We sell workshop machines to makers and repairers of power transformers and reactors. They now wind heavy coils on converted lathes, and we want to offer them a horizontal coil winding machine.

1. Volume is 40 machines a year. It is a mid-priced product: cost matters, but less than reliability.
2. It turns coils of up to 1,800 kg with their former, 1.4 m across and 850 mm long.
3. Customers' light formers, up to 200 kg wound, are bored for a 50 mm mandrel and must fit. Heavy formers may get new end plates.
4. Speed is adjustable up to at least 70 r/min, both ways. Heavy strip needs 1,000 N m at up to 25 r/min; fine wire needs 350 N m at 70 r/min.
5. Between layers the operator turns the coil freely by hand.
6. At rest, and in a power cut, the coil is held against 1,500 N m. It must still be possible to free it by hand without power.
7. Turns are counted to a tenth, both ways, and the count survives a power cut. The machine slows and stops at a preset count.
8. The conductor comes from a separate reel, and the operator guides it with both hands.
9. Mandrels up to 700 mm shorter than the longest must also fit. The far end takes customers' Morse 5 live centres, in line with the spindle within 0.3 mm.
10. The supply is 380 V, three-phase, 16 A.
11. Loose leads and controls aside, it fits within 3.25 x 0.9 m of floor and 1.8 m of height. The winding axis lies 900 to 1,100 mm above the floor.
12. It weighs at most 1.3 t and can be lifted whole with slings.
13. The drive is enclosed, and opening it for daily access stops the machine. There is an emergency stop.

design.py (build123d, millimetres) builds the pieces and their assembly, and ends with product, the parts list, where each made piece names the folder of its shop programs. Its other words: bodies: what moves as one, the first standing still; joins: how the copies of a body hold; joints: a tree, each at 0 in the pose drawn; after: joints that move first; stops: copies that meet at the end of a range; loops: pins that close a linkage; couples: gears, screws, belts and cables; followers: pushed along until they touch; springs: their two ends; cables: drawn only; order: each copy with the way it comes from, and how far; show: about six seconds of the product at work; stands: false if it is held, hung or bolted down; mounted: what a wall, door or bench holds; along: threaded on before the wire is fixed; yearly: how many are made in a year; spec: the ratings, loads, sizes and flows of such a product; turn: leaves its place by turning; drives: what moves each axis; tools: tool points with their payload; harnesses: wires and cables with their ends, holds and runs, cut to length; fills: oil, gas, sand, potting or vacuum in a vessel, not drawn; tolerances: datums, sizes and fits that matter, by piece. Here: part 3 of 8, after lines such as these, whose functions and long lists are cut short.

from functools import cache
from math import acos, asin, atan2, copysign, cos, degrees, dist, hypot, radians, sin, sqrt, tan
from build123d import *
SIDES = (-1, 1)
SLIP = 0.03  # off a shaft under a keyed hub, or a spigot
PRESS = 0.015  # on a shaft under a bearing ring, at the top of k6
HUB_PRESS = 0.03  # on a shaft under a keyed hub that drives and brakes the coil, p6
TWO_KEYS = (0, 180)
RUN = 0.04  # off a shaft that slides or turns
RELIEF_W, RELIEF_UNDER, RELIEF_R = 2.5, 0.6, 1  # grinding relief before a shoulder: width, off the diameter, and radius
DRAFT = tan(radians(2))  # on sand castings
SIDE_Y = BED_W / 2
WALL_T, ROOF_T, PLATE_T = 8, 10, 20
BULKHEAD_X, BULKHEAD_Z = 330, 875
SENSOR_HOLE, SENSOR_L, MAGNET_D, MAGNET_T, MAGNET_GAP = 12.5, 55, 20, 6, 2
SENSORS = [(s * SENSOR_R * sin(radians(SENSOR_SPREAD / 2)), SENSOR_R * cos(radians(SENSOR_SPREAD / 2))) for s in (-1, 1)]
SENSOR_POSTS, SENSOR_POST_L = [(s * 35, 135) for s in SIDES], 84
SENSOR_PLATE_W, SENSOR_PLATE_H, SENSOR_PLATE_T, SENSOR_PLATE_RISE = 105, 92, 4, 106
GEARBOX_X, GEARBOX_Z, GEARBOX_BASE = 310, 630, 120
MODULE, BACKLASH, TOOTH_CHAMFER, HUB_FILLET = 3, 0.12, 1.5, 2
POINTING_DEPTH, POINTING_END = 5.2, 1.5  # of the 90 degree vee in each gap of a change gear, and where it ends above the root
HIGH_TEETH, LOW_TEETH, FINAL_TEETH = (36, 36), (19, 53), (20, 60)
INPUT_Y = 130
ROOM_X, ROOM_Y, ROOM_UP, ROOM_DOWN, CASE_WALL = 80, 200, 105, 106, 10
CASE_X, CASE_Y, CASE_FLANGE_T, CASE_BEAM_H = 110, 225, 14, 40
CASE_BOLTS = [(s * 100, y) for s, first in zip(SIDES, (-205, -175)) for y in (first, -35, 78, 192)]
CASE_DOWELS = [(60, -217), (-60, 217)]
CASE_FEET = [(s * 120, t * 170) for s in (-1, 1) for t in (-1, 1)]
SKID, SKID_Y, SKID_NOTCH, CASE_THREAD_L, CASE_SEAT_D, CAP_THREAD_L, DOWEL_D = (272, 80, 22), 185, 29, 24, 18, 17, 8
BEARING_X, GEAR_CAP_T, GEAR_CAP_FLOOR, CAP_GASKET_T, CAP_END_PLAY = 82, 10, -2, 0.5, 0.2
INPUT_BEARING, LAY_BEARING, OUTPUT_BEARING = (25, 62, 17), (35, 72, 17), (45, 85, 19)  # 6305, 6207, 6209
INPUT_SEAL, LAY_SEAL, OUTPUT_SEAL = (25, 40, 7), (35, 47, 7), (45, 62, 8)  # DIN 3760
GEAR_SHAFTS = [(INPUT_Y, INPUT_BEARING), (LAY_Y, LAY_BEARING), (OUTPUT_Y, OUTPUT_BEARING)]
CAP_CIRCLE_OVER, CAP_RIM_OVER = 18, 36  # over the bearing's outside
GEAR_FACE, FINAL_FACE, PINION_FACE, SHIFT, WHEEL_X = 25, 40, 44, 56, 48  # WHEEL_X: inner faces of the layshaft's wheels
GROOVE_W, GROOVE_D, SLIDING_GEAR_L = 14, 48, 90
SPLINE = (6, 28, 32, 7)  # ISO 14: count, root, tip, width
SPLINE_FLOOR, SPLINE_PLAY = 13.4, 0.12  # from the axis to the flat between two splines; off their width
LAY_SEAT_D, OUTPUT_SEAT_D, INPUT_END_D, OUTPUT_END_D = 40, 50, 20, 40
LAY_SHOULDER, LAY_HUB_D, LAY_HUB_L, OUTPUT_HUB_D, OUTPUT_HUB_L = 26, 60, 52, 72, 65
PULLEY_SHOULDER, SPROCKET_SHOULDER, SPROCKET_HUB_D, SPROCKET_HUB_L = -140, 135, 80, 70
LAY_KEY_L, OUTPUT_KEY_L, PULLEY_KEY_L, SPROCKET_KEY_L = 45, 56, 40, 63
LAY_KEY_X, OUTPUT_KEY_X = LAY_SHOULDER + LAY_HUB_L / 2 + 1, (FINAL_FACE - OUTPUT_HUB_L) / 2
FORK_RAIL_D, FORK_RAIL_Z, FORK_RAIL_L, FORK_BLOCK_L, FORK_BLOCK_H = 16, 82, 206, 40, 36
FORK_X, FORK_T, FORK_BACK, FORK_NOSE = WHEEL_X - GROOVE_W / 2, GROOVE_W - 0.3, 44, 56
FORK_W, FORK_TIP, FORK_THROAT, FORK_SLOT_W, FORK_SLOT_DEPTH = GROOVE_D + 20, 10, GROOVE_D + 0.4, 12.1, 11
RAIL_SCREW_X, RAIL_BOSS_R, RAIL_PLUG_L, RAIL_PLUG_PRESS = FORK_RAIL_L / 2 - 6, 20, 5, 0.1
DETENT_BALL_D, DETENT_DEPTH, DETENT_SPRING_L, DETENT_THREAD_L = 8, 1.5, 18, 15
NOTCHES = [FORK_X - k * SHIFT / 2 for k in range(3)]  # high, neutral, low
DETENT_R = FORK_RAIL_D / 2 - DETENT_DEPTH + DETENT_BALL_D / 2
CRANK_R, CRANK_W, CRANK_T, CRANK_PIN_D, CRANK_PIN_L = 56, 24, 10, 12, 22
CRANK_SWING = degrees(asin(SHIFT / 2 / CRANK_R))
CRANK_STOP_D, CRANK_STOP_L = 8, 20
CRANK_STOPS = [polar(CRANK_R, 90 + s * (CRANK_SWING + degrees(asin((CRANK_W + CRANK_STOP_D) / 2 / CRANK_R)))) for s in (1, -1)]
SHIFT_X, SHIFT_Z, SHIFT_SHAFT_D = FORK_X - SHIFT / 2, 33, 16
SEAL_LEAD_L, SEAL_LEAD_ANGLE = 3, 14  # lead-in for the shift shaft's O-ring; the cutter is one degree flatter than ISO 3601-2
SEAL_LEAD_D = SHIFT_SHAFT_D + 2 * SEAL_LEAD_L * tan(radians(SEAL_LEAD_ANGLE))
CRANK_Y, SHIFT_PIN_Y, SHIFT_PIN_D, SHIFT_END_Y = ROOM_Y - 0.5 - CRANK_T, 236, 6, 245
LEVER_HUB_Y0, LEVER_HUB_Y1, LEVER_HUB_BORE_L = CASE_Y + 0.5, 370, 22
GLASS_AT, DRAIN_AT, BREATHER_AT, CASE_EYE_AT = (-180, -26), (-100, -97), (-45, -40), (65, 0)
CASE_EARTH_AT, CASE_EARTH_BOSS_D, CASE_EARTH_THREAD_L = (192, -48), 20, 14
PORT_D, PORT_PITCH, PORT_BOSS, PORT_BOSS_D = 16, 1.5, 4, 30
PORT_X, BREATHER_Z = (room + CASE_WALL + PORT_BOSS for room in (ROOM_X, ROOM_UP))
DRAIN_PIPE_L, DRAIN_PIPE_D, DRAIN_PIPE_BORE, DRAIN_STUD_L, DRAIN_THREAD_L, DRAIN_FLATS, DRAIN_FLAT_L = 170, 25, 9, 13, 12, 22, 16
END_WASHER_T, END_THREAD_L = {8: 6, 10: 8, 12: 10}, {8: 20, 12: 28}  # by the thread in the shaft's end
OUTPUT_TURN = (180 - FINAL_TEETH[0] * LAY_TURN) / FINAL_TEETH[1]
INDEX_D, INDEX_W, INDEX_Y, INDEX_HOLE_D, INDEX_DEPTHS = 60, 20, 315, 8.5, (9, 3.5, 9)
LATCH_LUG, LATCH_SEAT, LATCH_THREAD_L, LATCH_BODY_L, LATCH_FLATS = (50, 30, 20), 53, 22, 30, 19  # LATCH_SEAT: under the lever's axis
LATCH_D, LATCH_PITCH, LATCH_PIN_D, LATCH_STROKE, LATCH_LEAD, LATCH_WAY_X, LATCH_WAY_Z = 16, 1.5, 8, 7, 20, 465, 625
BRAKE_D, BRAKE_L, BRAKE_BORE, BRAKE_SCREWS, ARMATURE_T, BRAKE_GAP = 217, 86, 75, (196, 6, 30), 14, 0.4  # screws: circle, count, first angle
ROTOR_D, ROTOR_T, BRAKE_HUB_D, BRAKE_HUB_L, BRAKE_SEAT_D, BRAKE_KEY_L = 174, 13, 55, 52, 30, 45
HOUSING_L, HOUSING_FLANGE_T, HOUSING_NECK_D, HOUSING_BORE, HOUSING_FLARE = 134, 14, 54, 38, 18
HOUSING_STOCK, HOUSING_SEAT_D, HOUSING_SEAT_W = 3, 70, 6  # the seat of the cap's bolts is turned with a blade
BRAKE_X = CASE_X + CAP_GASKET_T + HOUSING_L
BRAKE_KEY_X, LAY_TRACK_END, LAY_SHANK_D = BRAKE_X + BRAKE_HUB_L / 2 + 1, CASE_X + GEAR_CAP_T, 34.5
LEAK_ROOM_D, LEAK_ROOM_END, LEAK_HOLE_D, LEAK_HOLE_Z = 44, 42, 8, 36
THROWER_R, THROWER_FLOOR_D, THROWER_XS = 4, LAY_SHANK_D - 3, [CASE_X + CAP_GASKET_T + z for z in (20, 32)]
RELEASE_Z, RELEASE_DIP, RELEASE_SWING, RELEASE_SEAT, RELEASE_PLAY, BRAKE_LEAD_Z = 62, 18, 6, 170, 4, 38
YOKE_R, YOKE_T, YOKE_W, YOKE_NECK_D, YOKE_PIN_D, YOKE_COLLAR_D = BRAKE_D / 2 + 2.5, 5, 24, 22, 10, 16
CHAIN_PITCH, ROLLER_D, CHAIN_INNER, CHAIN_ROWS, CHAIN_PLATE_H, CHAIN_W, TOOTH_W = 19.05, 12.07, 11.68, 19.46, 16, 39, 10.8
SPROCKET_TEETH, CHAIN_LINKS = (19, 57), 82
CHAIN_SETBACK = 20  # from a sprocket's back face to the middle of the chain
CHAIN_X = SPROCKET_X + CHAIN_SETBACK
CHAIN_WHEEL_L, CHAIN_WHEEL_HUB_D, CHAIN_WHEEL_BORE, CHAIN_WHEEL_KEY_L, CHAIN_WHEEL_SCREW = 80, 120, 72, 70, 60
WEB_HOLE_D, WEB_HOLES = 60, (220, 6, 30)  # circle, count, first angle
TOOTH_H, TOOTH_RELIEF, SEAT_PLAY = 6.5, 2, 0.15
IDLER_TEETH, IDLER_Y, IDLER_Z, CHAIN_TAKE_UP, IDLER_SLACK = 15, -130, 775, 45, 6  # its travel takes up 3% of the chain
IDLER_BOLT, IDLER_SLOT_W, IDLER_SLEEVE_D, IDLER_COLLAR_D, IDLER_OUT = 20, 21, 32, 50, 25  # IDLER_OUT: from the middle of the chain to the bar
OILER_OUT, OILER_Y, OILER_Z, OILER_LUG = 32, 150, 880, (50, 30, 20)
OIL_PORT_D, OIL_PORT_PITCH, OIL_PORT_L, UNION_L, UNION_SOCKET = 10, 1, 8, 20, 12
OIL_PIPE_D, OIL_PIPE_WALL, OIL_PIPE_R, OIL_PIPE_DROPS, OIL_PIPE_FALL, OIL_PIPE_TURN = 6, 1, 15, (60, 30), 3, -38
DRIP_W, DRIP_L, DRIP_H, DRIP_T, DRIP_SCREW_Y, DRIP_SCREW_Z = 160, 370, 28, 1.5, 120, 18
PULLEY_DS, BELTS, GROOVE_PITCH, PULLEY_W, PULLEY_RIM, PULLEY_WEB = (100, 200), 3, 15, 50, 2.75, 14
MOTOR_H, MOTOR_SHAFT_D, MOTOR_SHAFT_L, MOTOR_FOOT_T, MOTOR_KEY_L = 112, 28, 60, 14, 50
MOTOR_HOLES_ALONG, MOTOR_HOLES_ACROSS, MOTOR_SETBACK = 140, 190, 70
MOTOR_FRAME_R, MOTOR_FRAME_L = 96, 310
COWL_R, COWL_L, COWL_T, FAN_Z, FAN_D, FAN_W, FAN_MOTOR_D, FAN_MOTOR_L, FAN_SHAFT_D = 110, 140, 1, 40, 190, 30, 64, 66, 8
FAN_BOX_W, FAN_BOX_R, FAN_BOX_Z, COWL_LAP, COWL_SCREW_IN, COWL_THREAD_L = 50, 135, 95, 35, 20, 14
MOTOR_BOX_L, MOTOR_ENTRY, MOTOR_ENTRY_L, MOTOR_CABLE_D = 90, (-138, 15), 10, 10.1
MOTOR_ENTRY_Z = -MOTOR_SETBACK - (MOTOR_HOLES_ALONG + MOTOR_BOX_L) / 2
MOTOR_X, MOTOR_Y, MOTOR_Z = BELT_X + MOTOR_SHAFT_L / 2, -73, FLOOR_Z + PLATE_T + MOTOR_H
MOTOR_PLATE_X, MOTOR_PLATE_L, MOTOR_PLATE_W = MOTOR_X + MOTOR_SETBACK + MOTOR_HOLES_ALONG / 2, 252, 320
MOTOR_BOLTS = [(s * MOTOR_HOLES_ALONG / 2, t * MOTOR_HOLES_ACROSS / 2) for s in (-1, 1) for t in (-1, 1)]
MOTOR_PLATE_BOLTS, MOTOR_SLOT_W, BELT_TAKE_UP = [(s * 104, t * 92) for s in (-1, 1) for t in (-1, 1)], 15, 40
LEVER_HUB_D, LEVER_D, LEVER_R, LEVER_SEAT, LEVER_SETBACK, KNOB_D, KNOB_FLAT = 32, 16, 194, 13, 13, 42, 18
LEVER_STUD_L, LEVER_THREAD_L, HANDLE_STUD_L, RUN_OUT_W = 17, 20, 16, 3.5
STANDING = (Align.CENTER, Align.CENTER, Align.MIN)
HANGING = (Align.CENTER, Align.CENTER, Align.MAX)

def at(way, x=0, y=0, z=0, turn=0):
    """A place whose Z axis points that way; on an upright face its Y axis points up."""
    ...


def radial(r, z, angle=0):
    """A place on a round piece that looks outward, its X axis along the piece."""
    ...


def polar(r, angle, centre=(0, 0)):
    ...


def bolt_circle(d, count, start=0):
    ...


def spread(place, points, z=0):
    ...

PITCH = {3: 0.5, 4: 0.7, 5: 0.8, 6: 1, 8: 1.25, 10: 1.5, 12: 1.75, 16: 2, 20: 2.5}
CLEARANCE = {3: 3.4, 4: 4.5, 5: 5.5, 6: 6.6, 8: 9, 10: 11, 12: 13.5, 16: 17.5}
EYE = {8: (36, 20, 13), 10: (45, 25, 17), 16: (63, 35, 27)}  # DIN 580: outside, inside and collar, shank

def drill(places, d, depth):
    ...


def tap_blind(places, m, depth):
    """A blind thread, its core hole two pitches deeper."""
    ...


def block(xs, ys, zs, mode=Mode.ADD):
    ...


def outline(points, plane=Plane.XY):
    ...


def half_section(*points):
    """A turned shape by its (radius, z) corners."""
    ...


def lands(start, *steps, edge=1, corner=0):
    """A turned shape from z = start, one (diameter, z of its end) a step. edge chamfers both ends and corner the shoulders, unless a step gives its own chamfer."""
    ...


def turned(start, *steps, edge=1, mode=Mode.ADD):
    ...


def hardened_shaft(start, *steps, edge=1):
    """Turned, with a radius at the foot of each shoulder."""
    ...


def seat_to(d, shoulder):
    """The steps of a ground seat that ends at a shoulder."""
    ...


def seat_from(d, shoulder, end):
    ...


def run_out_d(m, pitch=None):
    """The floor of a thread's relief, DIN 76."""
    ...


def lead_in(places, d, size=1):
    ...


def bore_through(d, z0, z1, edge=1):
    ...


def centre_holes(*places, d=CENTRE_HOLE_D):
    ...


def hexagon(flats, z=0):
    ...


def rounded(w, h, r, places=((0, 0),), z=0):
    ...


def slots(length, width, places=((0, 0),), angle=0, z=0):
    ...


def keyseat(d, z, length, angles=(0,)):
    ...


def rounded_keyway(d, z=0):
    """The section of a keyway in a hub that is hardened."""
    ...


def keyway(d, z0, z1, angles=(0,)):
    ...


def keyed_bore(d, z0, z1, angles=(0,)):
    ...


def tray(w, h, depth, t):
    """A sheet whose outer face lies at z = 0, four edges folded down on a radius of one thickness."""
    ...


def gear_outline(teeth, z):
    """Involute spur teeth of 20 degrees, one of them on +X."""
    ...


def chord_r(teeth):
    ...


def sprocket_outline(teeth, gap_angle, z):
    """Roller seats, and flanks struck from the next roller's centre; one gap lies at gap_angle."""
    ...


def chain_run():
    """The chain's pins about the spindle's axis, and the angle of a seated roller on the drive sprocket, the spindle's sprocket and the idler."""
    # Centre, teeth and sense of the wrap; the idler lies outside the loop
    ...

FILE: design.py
def make_sensor_plate():
    with BuildPart() as plate:
        extrude(rounded(SENSOR_PLATE_W, SENSOR_PLATE_H, 8, [(0, SENSOR_PLATE_RISE)]), SENSOR_PLATE_T)
        drill(spread(Pos(), SENSORS, SENSOR_PLATE_T), SENSOR_HOLE, SENSOR_PLATE_T)
        drill(spread(Pos(), SENSOR_POSTS, SENSOR_PLATE_T), CLEARANCE[8], SENSOR_PLATE_T)
    return plate.part


def spacer(bore, outside, length):
    with BuildPart() as ring:
        turned(0, (outside, length), edge=0.5)
        bore_through(bore, 0, length, 0.5)
    return ring.part


def make_sensor_post():
    return spacer(CLEARANCE[8], 18, SENSOR_POST_L)


@cache
def make_sensor():
    """M12 x 1, its face at z = 0."""
    with BuildPart() as sensor:
        revolve(lands(-SENSOR_L, (8, 5 - SENSOR_L), (12, 0), edge=0.5))
    return sensor.part


# Chain and belt drives

def sprocket_rim(teeth):
    """The (radius, z) corners of two rows of teeth, their sides relieved toward the tips."""
    tip_r, shroud_r = round(chord_r(teeth) + TOOTH_H, 1), int(chord_r(teeth) - CHAIN_PLATE_H / 2 - 1)
    side = [(shroud_r, TOOTH_W / 2), (tip_r - TOOTH_H, TOOTH_W / 2), (tip_r, TOOTH_W / 2 - TOOTH_RELIEF)]
    return [(r, CHAIN_SETBACK + row * CHAIN_ROWS / 2 + s * half) for row in SIDES for s in SIDES for r, half in side[::-s]]


def sprocket_blank(teeth, hub_d, length, bore):
    rim = sprocket_rim(teeth)
    with BuildPart() as blank:
        revolve(half_section((0, rim[0][1]), *rim, (0, rim[-1][1])))
        turned(0, (hub_d, length))
        bore_through(bore, 0, length)
    return blank.part


def sprocket(teeth, gap_angle, hub_d, length, bore):
    add(sprocket_blank(teeth, hub_d, length, bore))
    extrude(sprocket_outline(teeth, gap_angle, 0), length, dir=(0, 0, 1), mode=Mode.INTERSECT)


def make_drive_sprocket():
    with BuildPart() as wheel:
        sprocket(SPROCKET_TEETH[0], chain_run()[1] - OUTPUT_TURN, SPROCKET_HUB_D, SPROCKET_HUB_L, OUTPUT_END_D)
        keyway(OUTPUT_END_D, 0, SPROCKET_HUB_L, TWO_KEYS)
    return wheel.part


def make_spindle_sprocket():
    with BuildPart() as wheel:
        sprocket(SPROCKET_TEETH[1], chain_run()[2], CHAIN_WHEEL_HUB_D, CHAIN_WHEEL_L, CHAIN_WHEEL_BORE)
        keyway(CHAIN_WHEEL_BORE, 0, CHAIN_WHEEL_L, TWO_KEYS)
        drill(spread(Pos(), bolt_circle(*WEB_HOLES), CHAIN_WHEEL_L), WEB_HOLE_D, CHAIN_WHEEL_L)
        drill([radial(CHAIN_WHEEL_HUB_D / 2, CHAIN_WHEEL_SCREW)], 10, CHAIN_WHEEL_HUB_D / 2)  # M10 set screw on the key
    return wheel.part


def make_idler_sprocket():
    """With its two ball bearings."""
    with BuildPart() as wheel:
        sprocket(IDLER_TEETH, chain_run()[3], IDLER_COLLAR_D + 10, 2 * CHAIN_SETBACK, IDLER_SLEEVE_D)
    return wheel.part


def make_idler_sleeve():
    """The middle of the chain lies at z = 0, the collar toward the bar."""
    end = CHAIN_SETBACK + 0.1
    with BuildPart() as sleeve:
        revolve(lands(-IDLER_OUT, (IDLER_SLEEVE_D + 6, -end), (IDLER_SLEEVE_D - RUN, end), (IDLER_COLLAR_D, IDLER_OUT), edge=0.5))
        Hole(IDLER_BOLT / 2 + 0.1)
    return sleeve.part


def make_chain():
    pins = chain_run()[0]
    middle, outer = (CHAIN_ROWS - CHAIN_INNER) / 2, (CHAIN_ROWS + CHAIN_INNER) / 2
    with BuildSketch() as plates:
        with Locations(*pins):
            Circle(CHAIN_PLATE_H / 2)
        with Locations(*[Pos((a[0] + b[0]) / 2, (a[1] + b[1]) / 2) * Rot(0, 0, degrees(atan2(b[1] - a[1], b[0] - a[0]))) for a, b in zip(pins, pins[1:] + pins[:1])]):
            Rectangle(CHAIN_PITCH / 2, 0.7 * CHAIN_PLATE_H)
    with BuildPart() as chain:
        for z0, z1 in ((-CHAIN_W / 2, -outer), (-middle, middle), (outer, CHAIN_W / 2)):
            extrude(Pos(0, 0, z0) * plates.sketch, z1 - z0)
        with Locations(*pins):
            Cylinder(ROLLER_D / 2, 2 * outer)
    return chain.part


def make_oiler_lug():
    """M10 x 1 for the oiler above and the pipe's union below; its +X end is welded to the bulkhead."""
    length, width, height = OILER_LUG
    with BuildPart() as lug:
        block((OILER_OUT - length, OILER_OUT), (-width / 2, width / 2), (0, height))
        Hole(OIL_PORT_D / 2)
    return lug.part


def make_drip_oiler():
    """Sight feed, bowl, lid and the needle's knob."""
    with BuildPart() as oiler:
        turned(-OIL_PORT_L, (OIL_PORT_D, 0), (16, 32), (46, 38), (44, 94), (46, 100), (8, 108), (14, 116), edge=0.6)
        extrude(hexagon(17), 8)
        drill([(0, 0, 94)], 40, 56)
        drill([(0, 0, 38)], 3, 38 + OIL_PORT_L)
    return oiler.part


def make_pipe_union():
    with BuildPart() as union:
        revolve(lands(-OIL_PORT_L, (OIL_PORT_D, UNION_L), edge=0.6))
        extrude(hexagon(14), 5)
        extrude(hexagon(14, UNION_L), -UNION_SOCKET)
        drill([(0, 0, UNION_L)], OIL_PIPE_D, UNION_SOCKET)
        Hole(OIL_PIPE_D / 2 - OIL_PIPE_WALL)
    return union.part


def oil_pipe_path():
    """Down from the union, along +X under the bulkhead, and down to the inside of the chain."""
    run = (CHAIN_X - BULKHEAD_X + OILER_OUT) / cos(radians(OIL_PIPE_TURN))
    low = -OIL_PIPE_DROPS[0] - run * tan(radians(OIL_PIPE_FALL))
    with BuildLine(Plane.XZ) as path:
        FilletPolyline((0, 0), (0, -OIL_PIPE_DROPS[0]), (run, low), (run, low - OIL_PIPE_DROPS[1]), radius=OIL_PIPE_R)
    return path.wire()


def make_oil_pipe():
    path = oil_pipe_path()
    with BuildPart() as pipe:
        with BuildSketch():
            Circle(OIL_PIPE_D / 2)
            Circle(OIL_PIPE_D / 2 - OIL_PIPE_WALL, mode=Mode.SUBTRACT)
        sweep(path=path)
    return pipe.part


def make_drip_tray():
    """Keeps the chain's oil off motor and brake; the key reaches each screw through the hole across from it."""
    with BuildPart() as pan:
        tray(DRIP_W, DRIP_L, DRIP_H, DRIP_T)
        drill([at("+x", DRIP_W / 2, s * DRIP_SCREW_Y, -DRIP_SCREW_Z) for s in SIDES], CLEARANCE[6], DRIP_W)
    return pan.part


def pulley(pitch_d, groove_angle):
    """SPA grooves, 11 wide on the pitch line; the middle of the rim lies at z = 0."""
    slope, r = tan(radians(groove_angle / 2)), pitch_d / 2
    Cylinder(r + PULLEY_RIM, PULLEY_W)
    for k in range(BELTS):
        z = (k - (BELTS - 1) / 2) * GROOVE_PITCH
        revolve(half_section(*[(r + h, z + s * (5.5 + h * slope)) for h, s in ((-11, -1), (PULLEY_RIM, -1), (PULLEY_RIM, 1), (-11, 1))]), mode=Mode.SUBTRACT)


def make_motor_pulley():
    with BuildPart() as wheel:
        pulley(PULLEY_DS[0], 34)
        revolve(lands(-MOTOR_SHAFT_L / 2, (56, MOTOR_SHAFT_L / 2 + 1)))
        keyed_bore(MOTOR_SHAFT_D, -MOTOR_SHAFT_L / 2, MOTOR_SHAFT_L / 2 + 1)
    return wheel.part


def pulley_recess(side, beyond=1):
    """The section of the cast hollow on one side of the web; it runs on beyond the pulley's face."""
    hub_r, rim_r, web, slope = 32, PULLEY_DS[1] / 2 - 24, PULLEY_WEB / 2, 0.2
    depth = PULLEY_W / 2 + beyond - web
    with BuildSketch(Plane.XZ) as recess:
        Polygon(*[(r, side * (web + h)) for r, h in ((hub_r - slope * depth, depth), (hub_r, 0), (rim_r, 0), (rim_r + slope * depth, depth))][::side], align=None)
        fillet(recess.vertices().group_by(Axis.Y)[0 if side > 0 else -1], 5)
    return recess.sketch


def make_gearbox_pulley():
    with BuildPart() as wheel:
        pulley(PULLEY_DS[1], 38)
        for s in SIDES:
            revolve(pulley_recess(s), mode=Mode.SUBTRACT)
        keyed_bore(INPUT_END_D, -PULLEY_W / 2, PULLEY_W / 2)
    return wheel.part


@cache
def make_v_belt():
    """SPA 1232, about the motor's axis."""
    small, large = (d / 2 for d in PULLEY_DS)
    centre = (INPUT_Y - MOTOR_Y, GEARBOX_Z - MOTOR_Z)
    toward = degrees(atan2(centre[1], centre[0]))
    leave = 90 + degrees(asin((large - small) / hypot(*centre)))
    with BuildPart() as belt:
        with BuildLine() as path:
            Line(polar(small, toward - leave), polar(large, toward - leave, centre))
            ThreePointArc(*[polar(large, toward + a, centre) for a in (-leave, 0, leave)])
            Line(polar(large, toward + leave, centre), polar(small, toward + leave))
            ThreePointArc(*[polar(small, toward + a) for a in (leave, 180, -leave)])
        side = [(small + h, 5.5 + h * tan(radians(a))) for h, a in ((PULLEY_RIM - 10, 19), (0, 0), (PULLEY_RIM, 17))]
        sweep(Rot(0, 0, toward - leave) * half_section(*side, *[(r, -w) for r, w in side[::-1]]), path.wire())
    return belt.part


@cache
def end_washer(d, m):
    with BuildPart() as washer:
        revolve(lands(0, (d, END_WASHER_T[m])))
        Hole(CLEARANCE[m] / 2)
    return washer.part


def make_pulley_washer():
    return end_washer(40, 10)


def make_input_washer():
    return end_washer(32, 8)


def make_sprocket_washer():
    return end_washer(55, 12)


def make_motor_plate():
    with BuildPart() as plate:
        extrude(rounded(MOTOR_PLATE_L, MOTOR_PLATE_W, 8), PLATE_T)
        extrude(slots(2 * BELT_TAKE_UP + MOTOR_SLOT_W, MOTOR_SLOT_W, MOTOR_PLATE_BOLTS, 90), PLATE_T, mode=Mode.SUBTRACT)
        drill(spread(Pos(), MOTOR_BOLTS, PLATE_T), 10, PLATE_T)
    return plate.part


def cowl_screws(r, z):
    return [radial(r, z, a) for a in range(45, 360, 90)]


def make_motor_case():
    """The shaft's shoulder lies at z = 0, the feet toward -Y, the terminal box toward -X."""
    middle = -MOTOR_SETBACK - MOTOR_HOLES_ALONG / 2
    with BuildPart() as case:
        revolve(half_section((0, -2), (40, -2), (MOTOR_FRAME_R, -28), (MOTOR_FRAME_R, -MOTOR_FRAME_L), (0, -MOTOR_FRAME_L)))
        with Locations((0, 0, middle - 10)):
            with PolarLocations(MOTOR_FRAME_R, 18, -12, 216):
                Box(2 * (COWL_R - MOTOR_FRAME_R), 3, 230)
        for s in (-1, 1):
            block((s * 50, s * 113), (-MOTOR_H, MOTOR_FOOT_T - MOTOR_H), (middle - 88, middle + 88))
            block((s * 50, s * 66), (-MOTOR_H, -60), (middle - 88, middle + 88))
        block((-165, -80), (-35, 65), (MOTOR_ENTRY_Z, MOTOR_ENTRY_Z + MOTOR_BOX_L))
        drill([at("-z", *MOTOR_ENTRY, MOTOR_ENTRY_Z)], 20, MOTOR_ENTRY_L)
        drill([MOTOR_EYE * up(20)], EYE[8][1] + 4, 20)
        drill([MOTOR_EYE], 8, EYE[8][2] + 2)
        drill([at("+y", across, MOTOR_FOOT_T - MOTOR_H, middle + along) for along, across in MOTOR_BOLTS], 12, MOTOR_FOOT_T)
        drill(cowl_screws(MOTOR_FRAME_R, COWL_SCREW_IN - MOTOR_FRAME_L), 5, COWL_THREAD_L)
        Hole(15 + RUN)
    return case.part


def make_motor_shaft():
    with BuildPart() as shaft:
        revolve(lands(-MOTOR_FRAME_L, (30, -1.5), (34, 0), (MOTOR_SHAFT_D, MOTOR_SHAFT_L)))
        keyseat(MOTOR_SHAFT_D, MOTOR_SHAFT_L / 2, MOTOR_KEY_L)
        drill([(0, 0, MOTOR_SHAFT_L)], 10, 22)
    return shaft.part


def make_motor_fan():
    """Axial; it blows along the frame's fins."""
    blades, chord, thickness, lean = 7, 36, 2, -40
    with BuildPart() as fan:
        with Locations((0, 0, FAN_W / 2)), PolarLocations(FAN_D / 4 + 10, blades):
            Box(FAN_D / 2 - 20, chord, thickness, rotation=(lean, 0, 0))
        Cylinder(FAN_MOTOR_D / 2, FAN_W, align=STANDING)
        Cylinder(FAN_D / 2 - 1, FAN_W, align=STANDING, mode=Mode.INTERSECT)
        Hole(FAN_SHAFT_D / 2)
    return fan.part


def make_fan_motor():
    """Its back, at z = 0, is fixed to the cowl's grille."""
    with BuildPart() as motor:
        revolve(lands(FAN_Z + COWL_T - COWL_L, (FAN_SHAFT_D - RUN, -FAN_MOTOR_L), (FAN_MOTOR_D, 0, 3)))
    return motor.part


def make_fan_cowl():
    """With its grille, four lugs on the frame, and the fan's terminal box toward -X."""
    edge, ring_w, ring_pitch = 15, 7, 10
    with BuildPart() as cowl:
        Cylinder(COWL_R, COWL_L, align=STANDING)
        Cylinder(COWL_R, COWL_LAP, align=HANGING)
        chamfer(cowl.edges().sort_by(Axis.Z)[-1], edge)
        offset(amount=-COWL_T, openings=cowl.faces().sort_by(Axis.Z)[0], kind=Kind.INTERSECTION)
        with BuildSketch(Plane.XY.offset(COWL_L)):
            for r in range(COWL_R - edge - 3, FAN_MOTOR_D // 2 + ring_w, -ring_pitch):
                Circle(r)
                Circle(r - ring_w, mode=Mode.SUBTRACT)
            with PolarLocations(COWL_R / 2, 6):
                Rectangle(COWL_R, ring_pitch, mode=Mode.SUBTRACT)
        extrude(amount=-COWL_T, mode=Mode.SUBTRACT)
        with Locations(*cowl_screws(MOTOR_FRAME_R, -COWL_SCREW_IN)):
            Cylinder(6, COWL_R + COWL_T - MOTOR_FRAME_R, align=STANDING)
        drill(cowl_screws(COWL_R + COWL_T, -COWL_SCREW_IN), CLEARANCE[5], COWL_LAP)
        with Locations(radial(FAN_BOX_R, FAN_BOX_Z, 180)):
            Box(FAN_BOX_W, FAN_BOX_W, FAN_BOX_R - COWL_R + 4, align=HANGING)
        drill([radial(FAN_BOX_R, FAN_BOX_Z, 180)], 16, MOTOR_ENTRY_L)
    return cowl.part


# Two-speed gearbox

def cap_screws(bearing):
    return bolt_circle(bearing[1] + CAP_CIRCLE_OVER, 4, 45)


def case_half(way, room, height):
    """One half of the case as cast: way is 1 above the split face, -1 below it."""
    with BuildPart() as half:
        extrude(rounded(2 * (ROOM_X + CASE_WALL), 2 * (ROOM_Y + CASE_WALL), 16), way * height)
        fillet(half.edges().group_by(Axis.Z)[-1 if way > 0 else 0], 6)
        extrude(rounded(2 * CASE_X, 2 * CASE_Y, 14), way * CASE_FLANGE_T)
        extrude(rounded(CASE_X - ROOM_X, 24, 6, [(x * 0.95, y) for x, y in CASE_BOLTS]), way * CASE_BEAM_H)
        with BuildSketch(Plane.YZ):
            for y, bearing in GEAR_SHAFTS:
                with Locations((y, 0)):
                    Circle((bearing[1] + CAP_RIM_OVER) / 2)
            split(bisect_by=Plane.XZ, keep=Keep.BOTTOM if way > 0 else Keep.TOP)
        extrude(amount=CASE_X, both=True)
    with BuildPart() as core:
        extrude(rounded(2 * ROOM_X, 2 * ROOM_Y, 6), way * room)
        fillet(core.edges().group_by(Axis.Z)[-1 if way > 0 else 0], 4)
    return half.part, core.part


def cap_threads(side, way):
    return [at("+x" if side > 0 else "-x", side * CASE_X, y + u, v) for y, bearing in GEAR_SHAFTS for u, v in cap_screws(bearing) if v * way > 0]


def case_bores(way):
    for y, bearing in GEAR_SHAFTS:
        drill([at("+x", CASE_X, y)], bearing[1], 2 * CASE_X)
    tap_blind([place for s in SIDES for place in cap_threads(s, way)], 8, CAP_THREAD_L)


def case_ports():
    return [at("-x", -CASE_X, *GLASS_AT), at("-x", -PORT_X, *DRAIN_AT)]


def case_earth():
    return at("+x", CASE_X, *CASE_EARTH_AT)


def gear_case_casting():
    half, core = case_half(-1, ROOM_DOWN, GEARBOX_BASE - 4)
    with BuildPart() as casting:
        add(half)
        extrude(rounded(*SKID[:2], 8, [(0, s * SKID_Y) for s in SIDES], -GEARBOX_BASE), SKID[2])
        notches = [(x, copysign(CASE_Y, y)) for x, y in CASE_DOWELS]  # a drift reaches the dowels through them
        extrude(rounded(SKID_NOTCH, SKID_NOTCH, 6, notches, -GEARBOX_BASE), SKID[2], mode=Mode.SUBTRACT)
        for port in case_ports():
            with Locations(port):
                Cylinder(PORT_BOSS_D / 2, -port.position.X - ROOM_X, align=HANGING)
        with Locations(case_earth()):
            Cylinder(CASE_EARTH_BOSS_D / 2, CASE_X - ROOM_X, align=HANGING)
        add(core, mode=Mode.SUBTRACT)
    return casting.part


def make_gear_case():
    with BuildPart() as case:
        add(gear_case_casting())
        case_bores(-1)
        tap_blind(CASE_BOLTS, 10, CASE_THREAD_L)
        tap_blind([case_earth()], 6, CASE_EARTH_THREAD_L)  # the boss's face stays bare for the earth lug
        drill(CASE_DOWELS, DOWEL_D, CASE_FLANGE_T)
        drill(spread(Pos(), CASE_FEET, SKID[2] - GEARBOX_BASE), 12, SKID[2])
        for port in case_ports():
            drill([port], PORT_D, PORT_BOSS + 2 - port.position.X - ROOM_X)
    return case.part

def gear_cover_casting():
    half, core = case_half(1, ROOM_UP, ROOM_UP + CASE_WALL)
    with BuildPart() as casting:
        add(half)
        with Locations(at("+x", 0, INPUT_Y, FORK_RAIL_Z)):
            Cylinder(RAIL_BOSS_R, 2 * CASE_X)
        with Locations(at("+y", SHIFT_X, CASE_Y, SHIFT_Z)):
            Cylinder(22, CASE_Y - ROOM_Y, align=HANGING)
        with Locations(*spread(Pos(), [BREATHER_AT, CASE_EYE_AT], BREATHER_Z)):
            Cylinder(PORT_BOSS_D / 2, PORT_BOSS, align=HANGING)
        add(core, mode=Mode.SUBTRACT)
    return casting.part


def make_gear_cover():
    shift = at("+y", SHIFT_X, CASE_Y, SHIFT_Z)
    with BuildPart() as cover:
        add(gear_cover_casting())
        case_bores(1)
        drill(spread(Pos(), CASE_BOLTS, CASE_BEAM_H), CLEARANCE[10], CASE_BEAM_H)
        drill(spread(Pos(), CASE_BOLTS, CASE_BEAM_H + CASE_SEAT_D), CASE_SEAT_D, CASE_SEAT_D)
        drill(spread(Pos(), CASE_DOWELS, CASE_FLANGE_T), DOWEL_D, CASE_FLANGE_T)
        drill([at("+x", CASE_X, INPUT_Y, FORK_RAIL_Z)], FORK_RAIL_D, 2 * CASE_X)
        drill([(RAIL_SCREW_X, INPUT_Y, FORK_RAIL_Z + RAIL_BOSS_R)], 6, RAIL_BOSS_R)
        drill([shift], SHIFT_SHAFT_D, CASE_Y - ROOM_Y)
        with Locations(at("-y", SHIFT_X, ROOM_Y, SHIFT_Z)):  # the shaft comes from inside, with its O-ring on
            Cone(SHIFT_SHAFT_D / 2, SEAL_LEAD_D / 2, SEAL_LEAD_L, align=HANGING, mode=Mode.SUBTRACT)
        drill(spread(shift, CRANK_STOPS), CRANK_STOP_D, CASE_Y - ROOM_Y)
        drill([(*BREATHER_AT, BREATHER_Z)], PORT_D, CASE_WALL + PORT_BOSS)
        drill([(*CASE_EYE_AT, BREATHER_Z)], 10, CASE_WALL + PORT_BOSS)  # M10 for the lifting eye
    return cover.part


def cap_spigot(bearing):
    return CASE_X + CAP_GASKET_T - BEARING_X - bearing[2] - CAP_END_PLAY


@cache
def gear_cap(bearing, seal=None):
    """Its spigot, under z = 0, leaves the outer ring its end play."""
    bore, outside, _ = bearing
    spigot = cap_spigot(bearing)
    with BuildPart() as cap:
        turned(-spigot, (outside - RUN, 0), (outside + CAP_RIM_OVER, GEAR_CAP_T))
        drill([(0, 0, GEAR_CAP_FLOOR)], outside - 10, spigot)
        drill(spread(Pos(), cap_screws(bearing), GEAR_CAP_T), CLEARANCE[8], GEAR_CAP_T)
        if seal:
            Hole(bore / 2 + 2)
            drill([(0, 0, GEAR_CAP_T)], seal[1], seal[2])
            lead_in([(0, 0, GEAR_CAP_T)], seal[1], 0.5)
    return cap.part


def make_input_cap():
    return gear_cap(INPUT_BEARING)


def make_input_seal_cap():
    return gear_cap(INPUT_BEARING, INPUT_SEAL)


def make_layshaft_cap():
    return gear_cap(LAY_BEARING)


def make_output_cap():
    return gear_cap(OUTPUT_BEARING)


def make_output_seal_cap():
    return gear_cap(OUTPUT_BEARING, OUTPUT_SEAL)


def brake_housing_casting():
    """Cap, a neck that passes the chain, and the brake's flange, with stock on the faces that are turned."""
    bore_r, neck_r, stock = HOUSING_BORE / 2, HOUSING_NECK_D / 2, HOUSING_STOCK
    low, seat, back, high = -cap_spigot(LAY_BEARING) - stock, GEAR_CAP_T + stock, HOUSING_L - HOUSING_FLANGE_T, HOUSING_L + stock

    def rim(d, z0, z1):
        return (d / 2 + stock, z0), (d / 2 + stock + DRAFT * (z1 - z0), z1)

    with BuildSketch(Plane.XZ) as section:
        Polygon((bore_r, low), *rim(LAY_BEARING[1], low, -stock), *rim(LAY_BEARING[1] + CAP_RIM_OVER, -stock, seat), (neck_r, seat), (neck_r, back - HOUSING_FLARE),
                (neck_r + HOUSING_FLARE, back), *rim(BRAKE_D, back, high), (bore_r + HOUSING_FLARE, high), (bore_r, high - HOUSING_FLARE), align=None)
        fillet(section.vertices().filter_by(lambda v: bore_r < v.X <= neck_r + HOUSING_FLARE and low < v.Y < high), 5)
    with BuildPart() as casting:
        revolve(section.sketch)
    return casting.part


def leak_hole():
    return radial(HOUSING_NECK_D / 2, LEAK_HOLE_Z, -90)


def make_brake_housing():
    """Closes the layshaft's bore; the brake's rotor rubs on its flange, which a drained chamber behind the seal keeps dry."""
    spigot = at("-z", z=-cap_spigot(LAY_BEARING))
    floor = at("-z", z=GEAR_CAP_FLOOR)
    with BuildPart() as housing:
        add(brake_housing_casting())
        turned(-cap_spigot(LAY_BEARING), (LAY_BEARING[1] - RUN, 0), (LAY_BEARING[1] + CAP_RIM_OVER, GEAR_CAP_T, 0), (HOUSING_SEAT_D, GEAR_CAP_T + HOUSING_SEAT_W),
               (BRAKE_D, HOUSING_L), mode=Mode.INTERSECT)
        drill([spigot], LAY_BEARING[1] - 10, GEAR_CAP_FLOOR + cap_spigot(LAY_BEARING))
        drill([floor], *LAY_SEAL[1:])
        lead_in([floor], LAY_SEAL[1], 0.5)
        drill([floor], LEAK_ROOM_D, LEAK_ROOM_END - GEAR_CAP_FLOOR)
        drill([leak_hole()], LEAK_HOLE_D, HOUSING_NECK_D / 2)
        drill(spread(Pos(), cap_screws(LAY_BEARING), GEAR_CAP_T), CLEARANCE[8], GEAR_CAP_T)
        drill(spread(Pos(), bolt_circle(*BRAKE_SCREWS), HOUSING_L), 8, HOUSING_FLANGE_T)
    return housing.part


def make_brake_body():
    """Armature and coil body, on six bushes; the housing's flange lies at z = 0."""
    screws, armature = bolt_circle(*BRAKE_SCREWS), ROTOR_T + BRAKE_GAP
    with BuildPart() as body:
        revolve(lands(armature, (BRAKE_D - 3, armature + ARMATURE_T), (ROTOR_D, armature + ARMATURE_T + 1), (BRAKE_D, BRAKE_L)))
        with Locations(*screws):
            Cylinder(7, armature, align=STANDING)
        with Locations(radial(0, RELEASE_Z, 90 - RELEASE_DIP)):  # pivots of the hand release
            Cylinder(YOKE_COLLAR_D / 2, 2 * YOKE_R - 1)
            Cylinder(YOKE_PIN_D / 2 - RUN, 2 * (YOKE_R + YOKE_T))
        Hole(BRAKE_BORE / 2)
        drill(spread(Pos(), screws, BRAKE_L), CLEARANCE[8], BRAKE_L)
    return body.part


def make_brake_yoke():
    """Of the hand release: tilted about its Y axis, it draws the armature back against the springs. M12 for the lever, toward +X."""
    seat = at("+x", RELEASE_SEAT)
    with BuildPart() as yoke:
        Cylinder(YOKE_R + YOKE_T, YOKE_W)
        with Locations(seat):
            Cylinder(YOKE_NECK_D / 2, RELEASE_SEAT, align=HANGING)
        Hole(YOKE_R)
        split(bisect_by=Plane.YZ.offset(-YOKE_W / 2))
        drill([at("+y", 0, YOKE_R + YOKE_T)], YOKE_PIN_D, 2 * (YOKE_R + YOKE_T))
        tap_blind([seat], 12, LEVER_THREAD_L)
    return yoke.part


def make_brake_disc():
    """The rotor, on its splined hub."""
    with BuildPart() as disc:
        revolve(lands(0, (BRAKE_HUB_D, BRAKE_GAP / 2), (ROTOR_D, BRAKE_GAP / 2 + ROTOR_T), (BRAKE_HUB_D, BRAKE_HUB_L), edge=0))
        keyed_bore(BRAKE_SEAT_D, 0, BRAKE_HUB_L)
    return disc.part


def drain_pipe_blank():
    with BuildPart() as blank:
        turned(-DRAIN_STUD_L, (PORT_D, -RUN_OUT_W), (run_out_d(PORT_D, PORT_PITCH), 0), (DRAIN_PIPE_D, DRAIN_PIPE_L))
        Hole(DRAIN_PIPE_BORE / 2)
        drill([(0, 0, DRAIN_PIPE_L)], PORT_D - PORT_PITCH, DRAIN_THREAD_L + 2 * PORT_PITCH)
        drill([(0, 0, DRAIN_PIPE_L)], PORT_D, DRAIN_THREAD_L)
    return blank.part


def make_drain_pipe():
    """M16 x 1.5 at both ends; it brings the drain plug past belts and motor to the door, where a can fits under it."""
    with BuildPart() as pipe:
        add(drain_pipe_blank())
        for s in SIDES:
            block((s * DRAIN_FLATS / 2, s * DRAIN_PIPE_D), (-DRAIN_PIPE_D, DRAIN_PIPE_D), (DRAIN_PIPE_L - DRAIN_FLAT_L, DRAIN_PIPE_L), Mode.SUBTRACT)
    return pipe.part


@cache
def cap_gasket(bearing):
    """Oil-proof paper under a cap; the split face is sealed with liquid gasket, which keeps the bores round."""
    with BuildPart() as gasket:
        Cylinder((bearing[1] + CAP_RIM_OVER) / 2, CAP_GASKET_T, align=HANGING)
        Hole(bearing[1] / 2 + 0.25)
        drill(cap_screws(bearing), CLEARANCE[8], CAP_GASKET_T)
    return gasket.part


def make_input_gasket():
    return cap_gasket(INPUT_BEARING)


def make_layshaft_gasket():
    return cap_gasket(LAY_BEARING)


def make_output_gasket():
    return cap_gasket(OUTPUT_BEARING)


def spline_outline():
    count, root, tip, width = SPLINE
    with BuildSketch() as sketch:
        with PolarLocations(root / 2, count):
            Rectangle(tip / 2, width)
        Circle(tip / 2, mode=Mode.INTERSECT)
        Circle(root / 2)
    return sketch.sketch


def spline_gaps(play, z):
    """What is cut from between the shaft's splines."""
    count, root, tip, width = SPLINE
    with BuildSketch(Plane.XY.offset(z)) as sketch:
        Circle(tip / 2 + 1)
        RegularPolygon(SPLINE_FLOOR, count, major_radius=False, mode=Mode.SUBTRACT)
        with PolarLocations(root / 2, count):
            Rectangle(tip / 2, width - play, mode=Mode.SUBTRACT)
    return sketch.sketch


def make_input_shaft():
    end, far, journal = PULLEY_SHOULDER - PULLEY_W + 1, BEARING_X + INPUT_BEARING[2], INPUT_BEARING[0] + PRESS
    with BuildPart() as shaft:
        hardened_shaft(end, *seat_to(INPUT_END_D - SLIP, PULLEY_SHOULDER), *seat_to(journal, -BEARING_X), (SPLINE[2] - RUN, BEARING_X), *seat_from(journal, BEARING_X, far))
        extrude(spline_gaps(SPLINE_PLAY, -BEARING_X), 2 * BEARING_X, mode=Mode.SUBTRACT)
        keyseat(INPUT_END_D, PULLEY_SHOULDER - PULLEY_W / 2, PULLEY_KEY_L)
        tap_blind([at("-z", z=end)], 8, END_THREAD_L[8])
        centre_holes(at("-z", z=end), d=10)
        centre_holes(at("+z", z=far))
    return shaft.part


def tip_d(teeth):
    return MODULE * (teeth + 2)


def gear_blank(teeth, z, face):
    """From z on, with the tips chamfered."""
    return lands(z, (tip_d(teeth) - SLIP, z + face), edge=TOOTH_CHAMFER)


def gear_rim(teeth, z, face):
    with BuildPart() as rim:
        revolve(gear_blank(teeth, z, face))
        extrude(gear_outline(teeth, z), face, dir=(0, 0, 1), mode=Mode.INTERSECT)
    return rim.part


def pointing_r(teeth):
    """Where the vee of a pointed gear ends."""
    return MODULE * (teeth / 2 - 1.25) + POINTING_END


def point_teeth(teeth, end):
    """A vee along each gap of the end face at that place leaves the teeth a ridge, so that they wedge each other into mesh."""
    half = [(0, -POINTING_DEPTH), (POINTING_DEPTH + 0.5, 0.5), (0, 0.5)]
    with BuildPart() as vee:
        extrude(outline([*half[:2], (-half[1][0], half[1][1])], Plane.YZ), 3 * MODULE, dir=(1, 0, 0))
        revolve(outline(half, Plane.YZ), revolution_arc=180)
    vees = [end * Rot(0, 0, (k + 0.5) * 360 / teeth) * Pos(pointing_r(teeth), 0) * vee.part for k in range(teeth)]
    for apart in (vees[:-1:2], vees[1:-1:2], vees[-1:]):
        add(apart, mode=Mode.SUBTRACT, clean=False)


def sliding_gear_blank():
    """Low pinion, room for the hob, collar, the fork's groove, high gear."""
    high = SLIDING_GEAR_L - GEAR_FACE
    with BuildPart() as blank:
        revolve(gear_blank(LOW_TEETH[0], 0, GEAR_FACE))
        revolve(lands(GEAR_FACE, (GROOVE_D, high - GROOVE_W - 6), (GROOVE_D + 12, high - GROOVE_W), (GROOVE_D, high), edge=0))
        revolve(gear_blank(HIGH_TEETH[0], high, GEAR_FACE))
        bore_through(SPLINE[1], 0, SLIDING_GEAR_L)
    return blank.part


def make_sliding_gear():
    with BuildPart() as gear:
        add(sliding_gear_blank())
        for teeth, z in ((LOW_TEETH[0], 0), (HIGH_TEETH[0], SLIDING_GEAR_L - GEAR_FACE)):
            with BuildSketch(Plane.XY.offset(z)):
                Circle(tip_d(teeth))
                add(gear_outline(teeth, 0), mode=Mode.SUBTRACT)
            extrude(amount=GEAR_FACE, mode=Mode.SUBTRACT)
        extrude(spline_outline(), SLIDING_GEAR_L, mode=Mode.SUBTRACT)
        point_teeth(LOW_TEETH[0], at("-z"))
        point_teeth(HIGH_TEETH[0], at("+z", z=SLIDING_GEAR_L))
    return gear.part


def layshaft_blank():
    far, seat_end, end = -BEARING_X - LAY_BEARING[2], LAY_SHOULDER + LAY_HUB_L - 0.5, BRAKE_X + BRAKE_HUB_L
    journal, seat, body = LAY_BEARING[0] + PRESS, LAY_SEAT_D + HUB_PRESS, LAY_SEAT_D + 8
    with BuildPart() as shaft:
        hardened_shaft(far, *seat_to(journal, -seat_end), *seat_to(seat, -LAY_SHOULDER), (body, -PINION_FACE / 2), (body + 4 * RELIEF_R, PINION_FACE / 2), (body, LAY_SHOULDER),
                       *seat_from(seat, LAY_SHOULDER, seat_end), *seat_from(journal, seat_end, LAY_TRACK_END), (LAY_SHANK_D, BRAKE_X),
                       *seat_from(BRAKE_SEAT_D + HUB_PRESS, BRAKE_X, end))
        add(gear_rim(FINAL_TEETH[0], -PINION_FACE / 2, PINION_FACE))
        centre_holes(at("-z", z=far), at("+z", z=end))
    return shaft.part


def make_layshaft():
    with BuildPart() as shaft:
        add(layshaft_blank())
        with Locations(*[(0, 0, x) for x in THROWER_XS]):
            Torus(THROWER_FLOOR_D / 2 + THROWER_R, THROWER_R, mode=Mode.SUBTRACT)
        for s in SIDES:
            keyseat(LAY_SEAT_D, s * LAY_KEY_X, LAY_KEY_L)
        keyseat(BRAKE_SEAT_D, BRAKE_KEY_X, BRAKE_KEY_L)
    return shaft.part


def make_output_shaft():
    far, end, journal = -BEARING_X - OUTPUT_BEARING[2], SPROCKET_SHOULDER + SPROCKET_HUB_L - 1, OUTPUT_BEARING[0] + PRESS
    with BuildPart() as shaft:
        hardened_shaft(far, *seat_to(journal, FINAL_FACE / 2 - OUTPUT_HUB_L + 0.5), *seat_to(OUTPUT_SEAT_D + HUB_PRESS, FINAL_FACE / 2),
                       (OUTPUT_SEAT_D + 6, BEARING_X), *seat_from(journal, BEARING_X, SPROCKET_SHOULDER), *seat_from(OUTPUT_END_D + HUB_PRESS, SPROCKET_SHOULDER, end))
        keyseat(OUTPUT_SEAT_D, OUTPUT_KEY_X, OUTPUT_KEY_L)
        keyseat(OUTPUT_END_D, SPROCKET_SHOULDER + SPROCKET_HUB_L / 2, SPROCKET_KEY_L, TWO_KEYS)
        tap_blind([(0, 0, end)], 12, END_THREAD_L[12])
        centre_holes(at("+z", z=end), d=14)
        centre_holes(at("-z", z=far))
    return shaft.part


def gear_wheel(teeth, face, bore, hub_d, hub_l, inset=0):
    """The face that meets the shaft's shoulder lies at z = 0, the rim inset from it; a negative hub_l puts the wheel under it."""
    low, high = sorted((0, hub_l))
    rim = sorted(copysign(z, hub_l) for z in (inset, inset + face))
    with BuildPart() as wheel:
        turned(low, (hub_d, high))
        add(gear_rim(teeth, rim[0], face))
        fillet([wheel.edges().filter_by(GeomType.CIRCLE).sort_by_distance((hub_d / 2, 0, z))[0] for z in rim if z], HUB_FILLET)
        bore_through(bore, low, high)
        extrude(rounded_keyway(bore, low), high - low, mode=Mode.SUBTRACT)
    return wheel.part


def change_wheel_blank(teeth, side):
    return gear_wheel(teeth, GEAR_FACE, LAY_SEAT_D, LAY_HUB_D, side * LAY_HUB_L, WHEEL_X - LAY_SHOULDER)


def change_wheel(teeth, side):
    """Pointed toward the sliding gear."""
    with BuildPart() as wheel:
        add(change_wheel_blank(teeth, side))
        point_teeth(teeth, at("-z" if side > 0 else "+z", z=side * (WHEEL_X - LAY_SHOULDER)))
    return wheel.part


def make_high_wheel():
    return change_wheel(HIGH_TEETH[1], 1)


def make_low_wheel():
    return change_wheel(LOW_TEETH[1], -1)


def make_output_wheel():
    return gear_wheel(FINAL_TEETH[1], FINAL_FACE, OUTPUT_SEAT_D, OUTPUT_HUB_D, -OUTPUT_HUB_L)


def make_layshaft_spacer():
    return spacer(LAY_BEARING[0] + 0.2, LAY_SEAT_D + 7, BEARING_X - LAY_SHOULDER - LAY_HUB_L)


def make_output_spacer():
    return spacer(OUTPUT_BEARING[0] + 0.2, OUTPUT_SEAT_D + 8, BEARING_X + FINAL_FACE / 2 - OUTPUT_HUB_L)


def make_fork_rail():
    with BuildPart() as rail:
        revolve(lands(-FORK_RAIL_L / 2, (FORK_RAIL_D - RUN, FORK_RAIL_L / 2)))
        with Locations(*[(0, 0, z) for z in NOTCHES]):
            Torus(DETENT_R, DETENT_BALL_D / 2, mode=Mode.SUBTRACT)
        centre_holes(at("-z", z=-FORK_RAIL_L / 2), at("+z", z=FORK_RAIL_L / 2))
    return rail.part


def fork_outline():
    with BuildSketch() as sketch:
        with Locations((0, -FORK_TIP)):
            RectangleRounded(FORK_W, FORK_RAIL_Z + FORK_TIP, 4, align=(Align.CENTER, Align.MIN))
        with Locations(((FORK_NOSE - FORK_BACK) / 2, FORK_RAIL_Z)):
            Rectangle(FORK_NOSE + FORK_BACK, FORK_BLOCK_H)
        fillet(sketch.vertices().filter_by(lambda v: abs(v.X) < FORK_W / 2 + 1 and v.Y > 0), 9)
        with Locations((0, -FORK_THROAT / 2)):
            SlotOverall(2 * FORK_THROAT, FORK_THROAT, rotation=90, mode=Mode.SUBTRACT)
    return sketch.sketch


def make_shift_fork():
    """About the input shaft's axis; the detent lies toward -X, the slot for the crank pin toward +X."""
    heights = (FORK_RAIL_Z - FORK_BLOCK_H / 2, FORK_RAIL_Z + FORK_BLOCK_H / 2)
    with BuildPart() as fork:
        extrude(fork_outline(), FORK_BLOCK_L / 2, both=True)
        for s in SIDES:
            block((-FORK_W, FORK_W), (-FORK_TIP, heights[0]), (s * FORK_T / 2, s * FORK_BLOCK_L / 2), Mode.SUBTRACT)
        block((FORK_NOSE - FORK_SLOT_DEPTH, FORK_NOSE), heights, (-FORK_SLOT_W / 2, FORK_SLOT_W / 2), Mode.SUBTRACT)
        drill([(0, FORK_RAIL_Z, FORK_BLOCK_L / 2)], FORK_RAIL_D, FORK_BLOCK_L)
        drill([at("-x", -FORK_BACK, FORK_RAIL_Z)], 10 - PITCH[10], FORK_BACK)
        drill([at("-x", -FORK_BACK, FORK_RAIL_Z)], 10, DETENT_THREAD_L)
    return fork.part


def make_shift_crank():
    with BuildPart() as crank:
        extrude(slots(CRANK_R + CRANK_W, CRANK_W, [(0, CRANK_R / 2)], 90), CRANK_T)
        Cylinder(15, CRANK_T, align=STANDING)
        Hole(SHIFT_SHAFT_D / 2)
        drill([(0, CRANK_R, CRANK_T)], CRANK_PIN_D, CRANK_T)
    return crank.part


def make_shift_shaft():
    groove, d = (ROOM_Y + CASE_Y) / 2 - CRANK_Y, SHIFT_SHAFT_D - RUN
    with BuildPart() as shaft:
        revolve(lands(0, (d, groove - 1.3), (12.8, groove + 1.35), (d, SHIFT_END_Y - CRANK_Y), corner=0.2))
        drill([radial(SHIFT_SHAFT_D / 2, SHIFT_PIN_Y - CRANK_Y)], SHIFT_PIN_D, SHIFT_SHAFT_D)
    return shaft.part


def lever_seat(z):
    """A spot face and an M12 thread for a lever, toward +Y."""
    drill([radial(LEVER_HUB_D / 2, z, 90)], LEVER_D + 1, LEVER_HUB_D / 2 - LEVER_SEAT)
    tap_blind([radial(LEVER_SEAT, z, 90)], 12, LEVER_THREAD_L)


def lever_hub_blank():
    collar = INDEX_Y - LEVER_HUB_Y0
    with BuildPart() as blank:
        turned(0, (LEVER_HUB_D, collar - INDEX_W / 2), (INDEX_D, collar + INDEX_W / 2), (LEVER_HUB_D, LEVER_HUB_Y1 - LEVER_HUB_Y0), edge=1.5)
        drill([at("-z")], SHIFT_SHAFT_D, LEVER_HUB_BORE_L)
        lead_in([at("-z")], SHIFT_SHAFT_D)
    return blank.part


def index_holes():
    """Place and depth for high, neutral and low."""
    return [(radial(INDEX_D / 2, INDEX_Y - LEVER_HUB_Y0, k * CRANK_SWING), depth) for k, depth in enumerate(INDEX_DEPTHS)]


def make_gear_lever_hub():
    with BuildPart() as hub:
        add(lever_hub_blank())
        drill([radial(LEVER_HUB_D / 2, SHIFT_PIN_Y - LEVER_HUB_Y0, 90)], SHIFT_PIN_D, LEVER_HUB_D)
        for place, depth in index_holes():
            drill([place], INDEX_HOLE_D, depth)
        lever_seat(LEVER_HUB_Y1 - LEVER_HUB_Y0 - LEVER_SETBACK)
    return hub.part


def make_latch_lug():
    """M16 x 1.5 for the latch; its +X end is welded to the rear wall."""
    (length, width, height), out = LATCH_LUG, INDEX_Y - SIDE_Y
    with BuildPart() as lug:
        block((out - length, out), (-width / 2, width / 2), (-height, 0))
        Hole(LATCH_D / 2)
    return lug.part


def make_latch_body():
    """Of an indexing plunger with a switch; its shoulder lies at z = 0."""
    with BuildPart() as body:
        revolve(lands(-LATCH_THREAD_L, (LATCH_D, 1), edge=0.6))
        extrude(hexagon(LATCH_FLATS), LATCH_BODY_L)
        Hole(LATCH_PIN_D / 2)
    return body.part


def make_latch_pin():
    with BuildPart() as pin:
        turned(-LATCH_THREAD_L - LATCH_STROKE, (LATCH_PIN_D - RUN, LATCH_BODY_L), (16, LATCH_BODY_L + 14), (31, LATCH_BODY_L + 24, 3))
    return pin.part


def make_lever():
    """z counts from the hub's axis; M12 at both ends."""
    shoulder = LEVER_R - KNOB_FLAT
    with BuildPart() as lever:
        turned(LEVER_SEAT - LEVER_STUD_L, (12, LEVER_SEAT - RUN_OUT_W), (run_out_d(12), LEVER_SEAT), (LEVER_D, shoulder),
               (run_out_d(12), shoulder + RUN_OUT_W), (12, shoulder + LEVER_STUD_L), edge=1.2)
    return lever.part
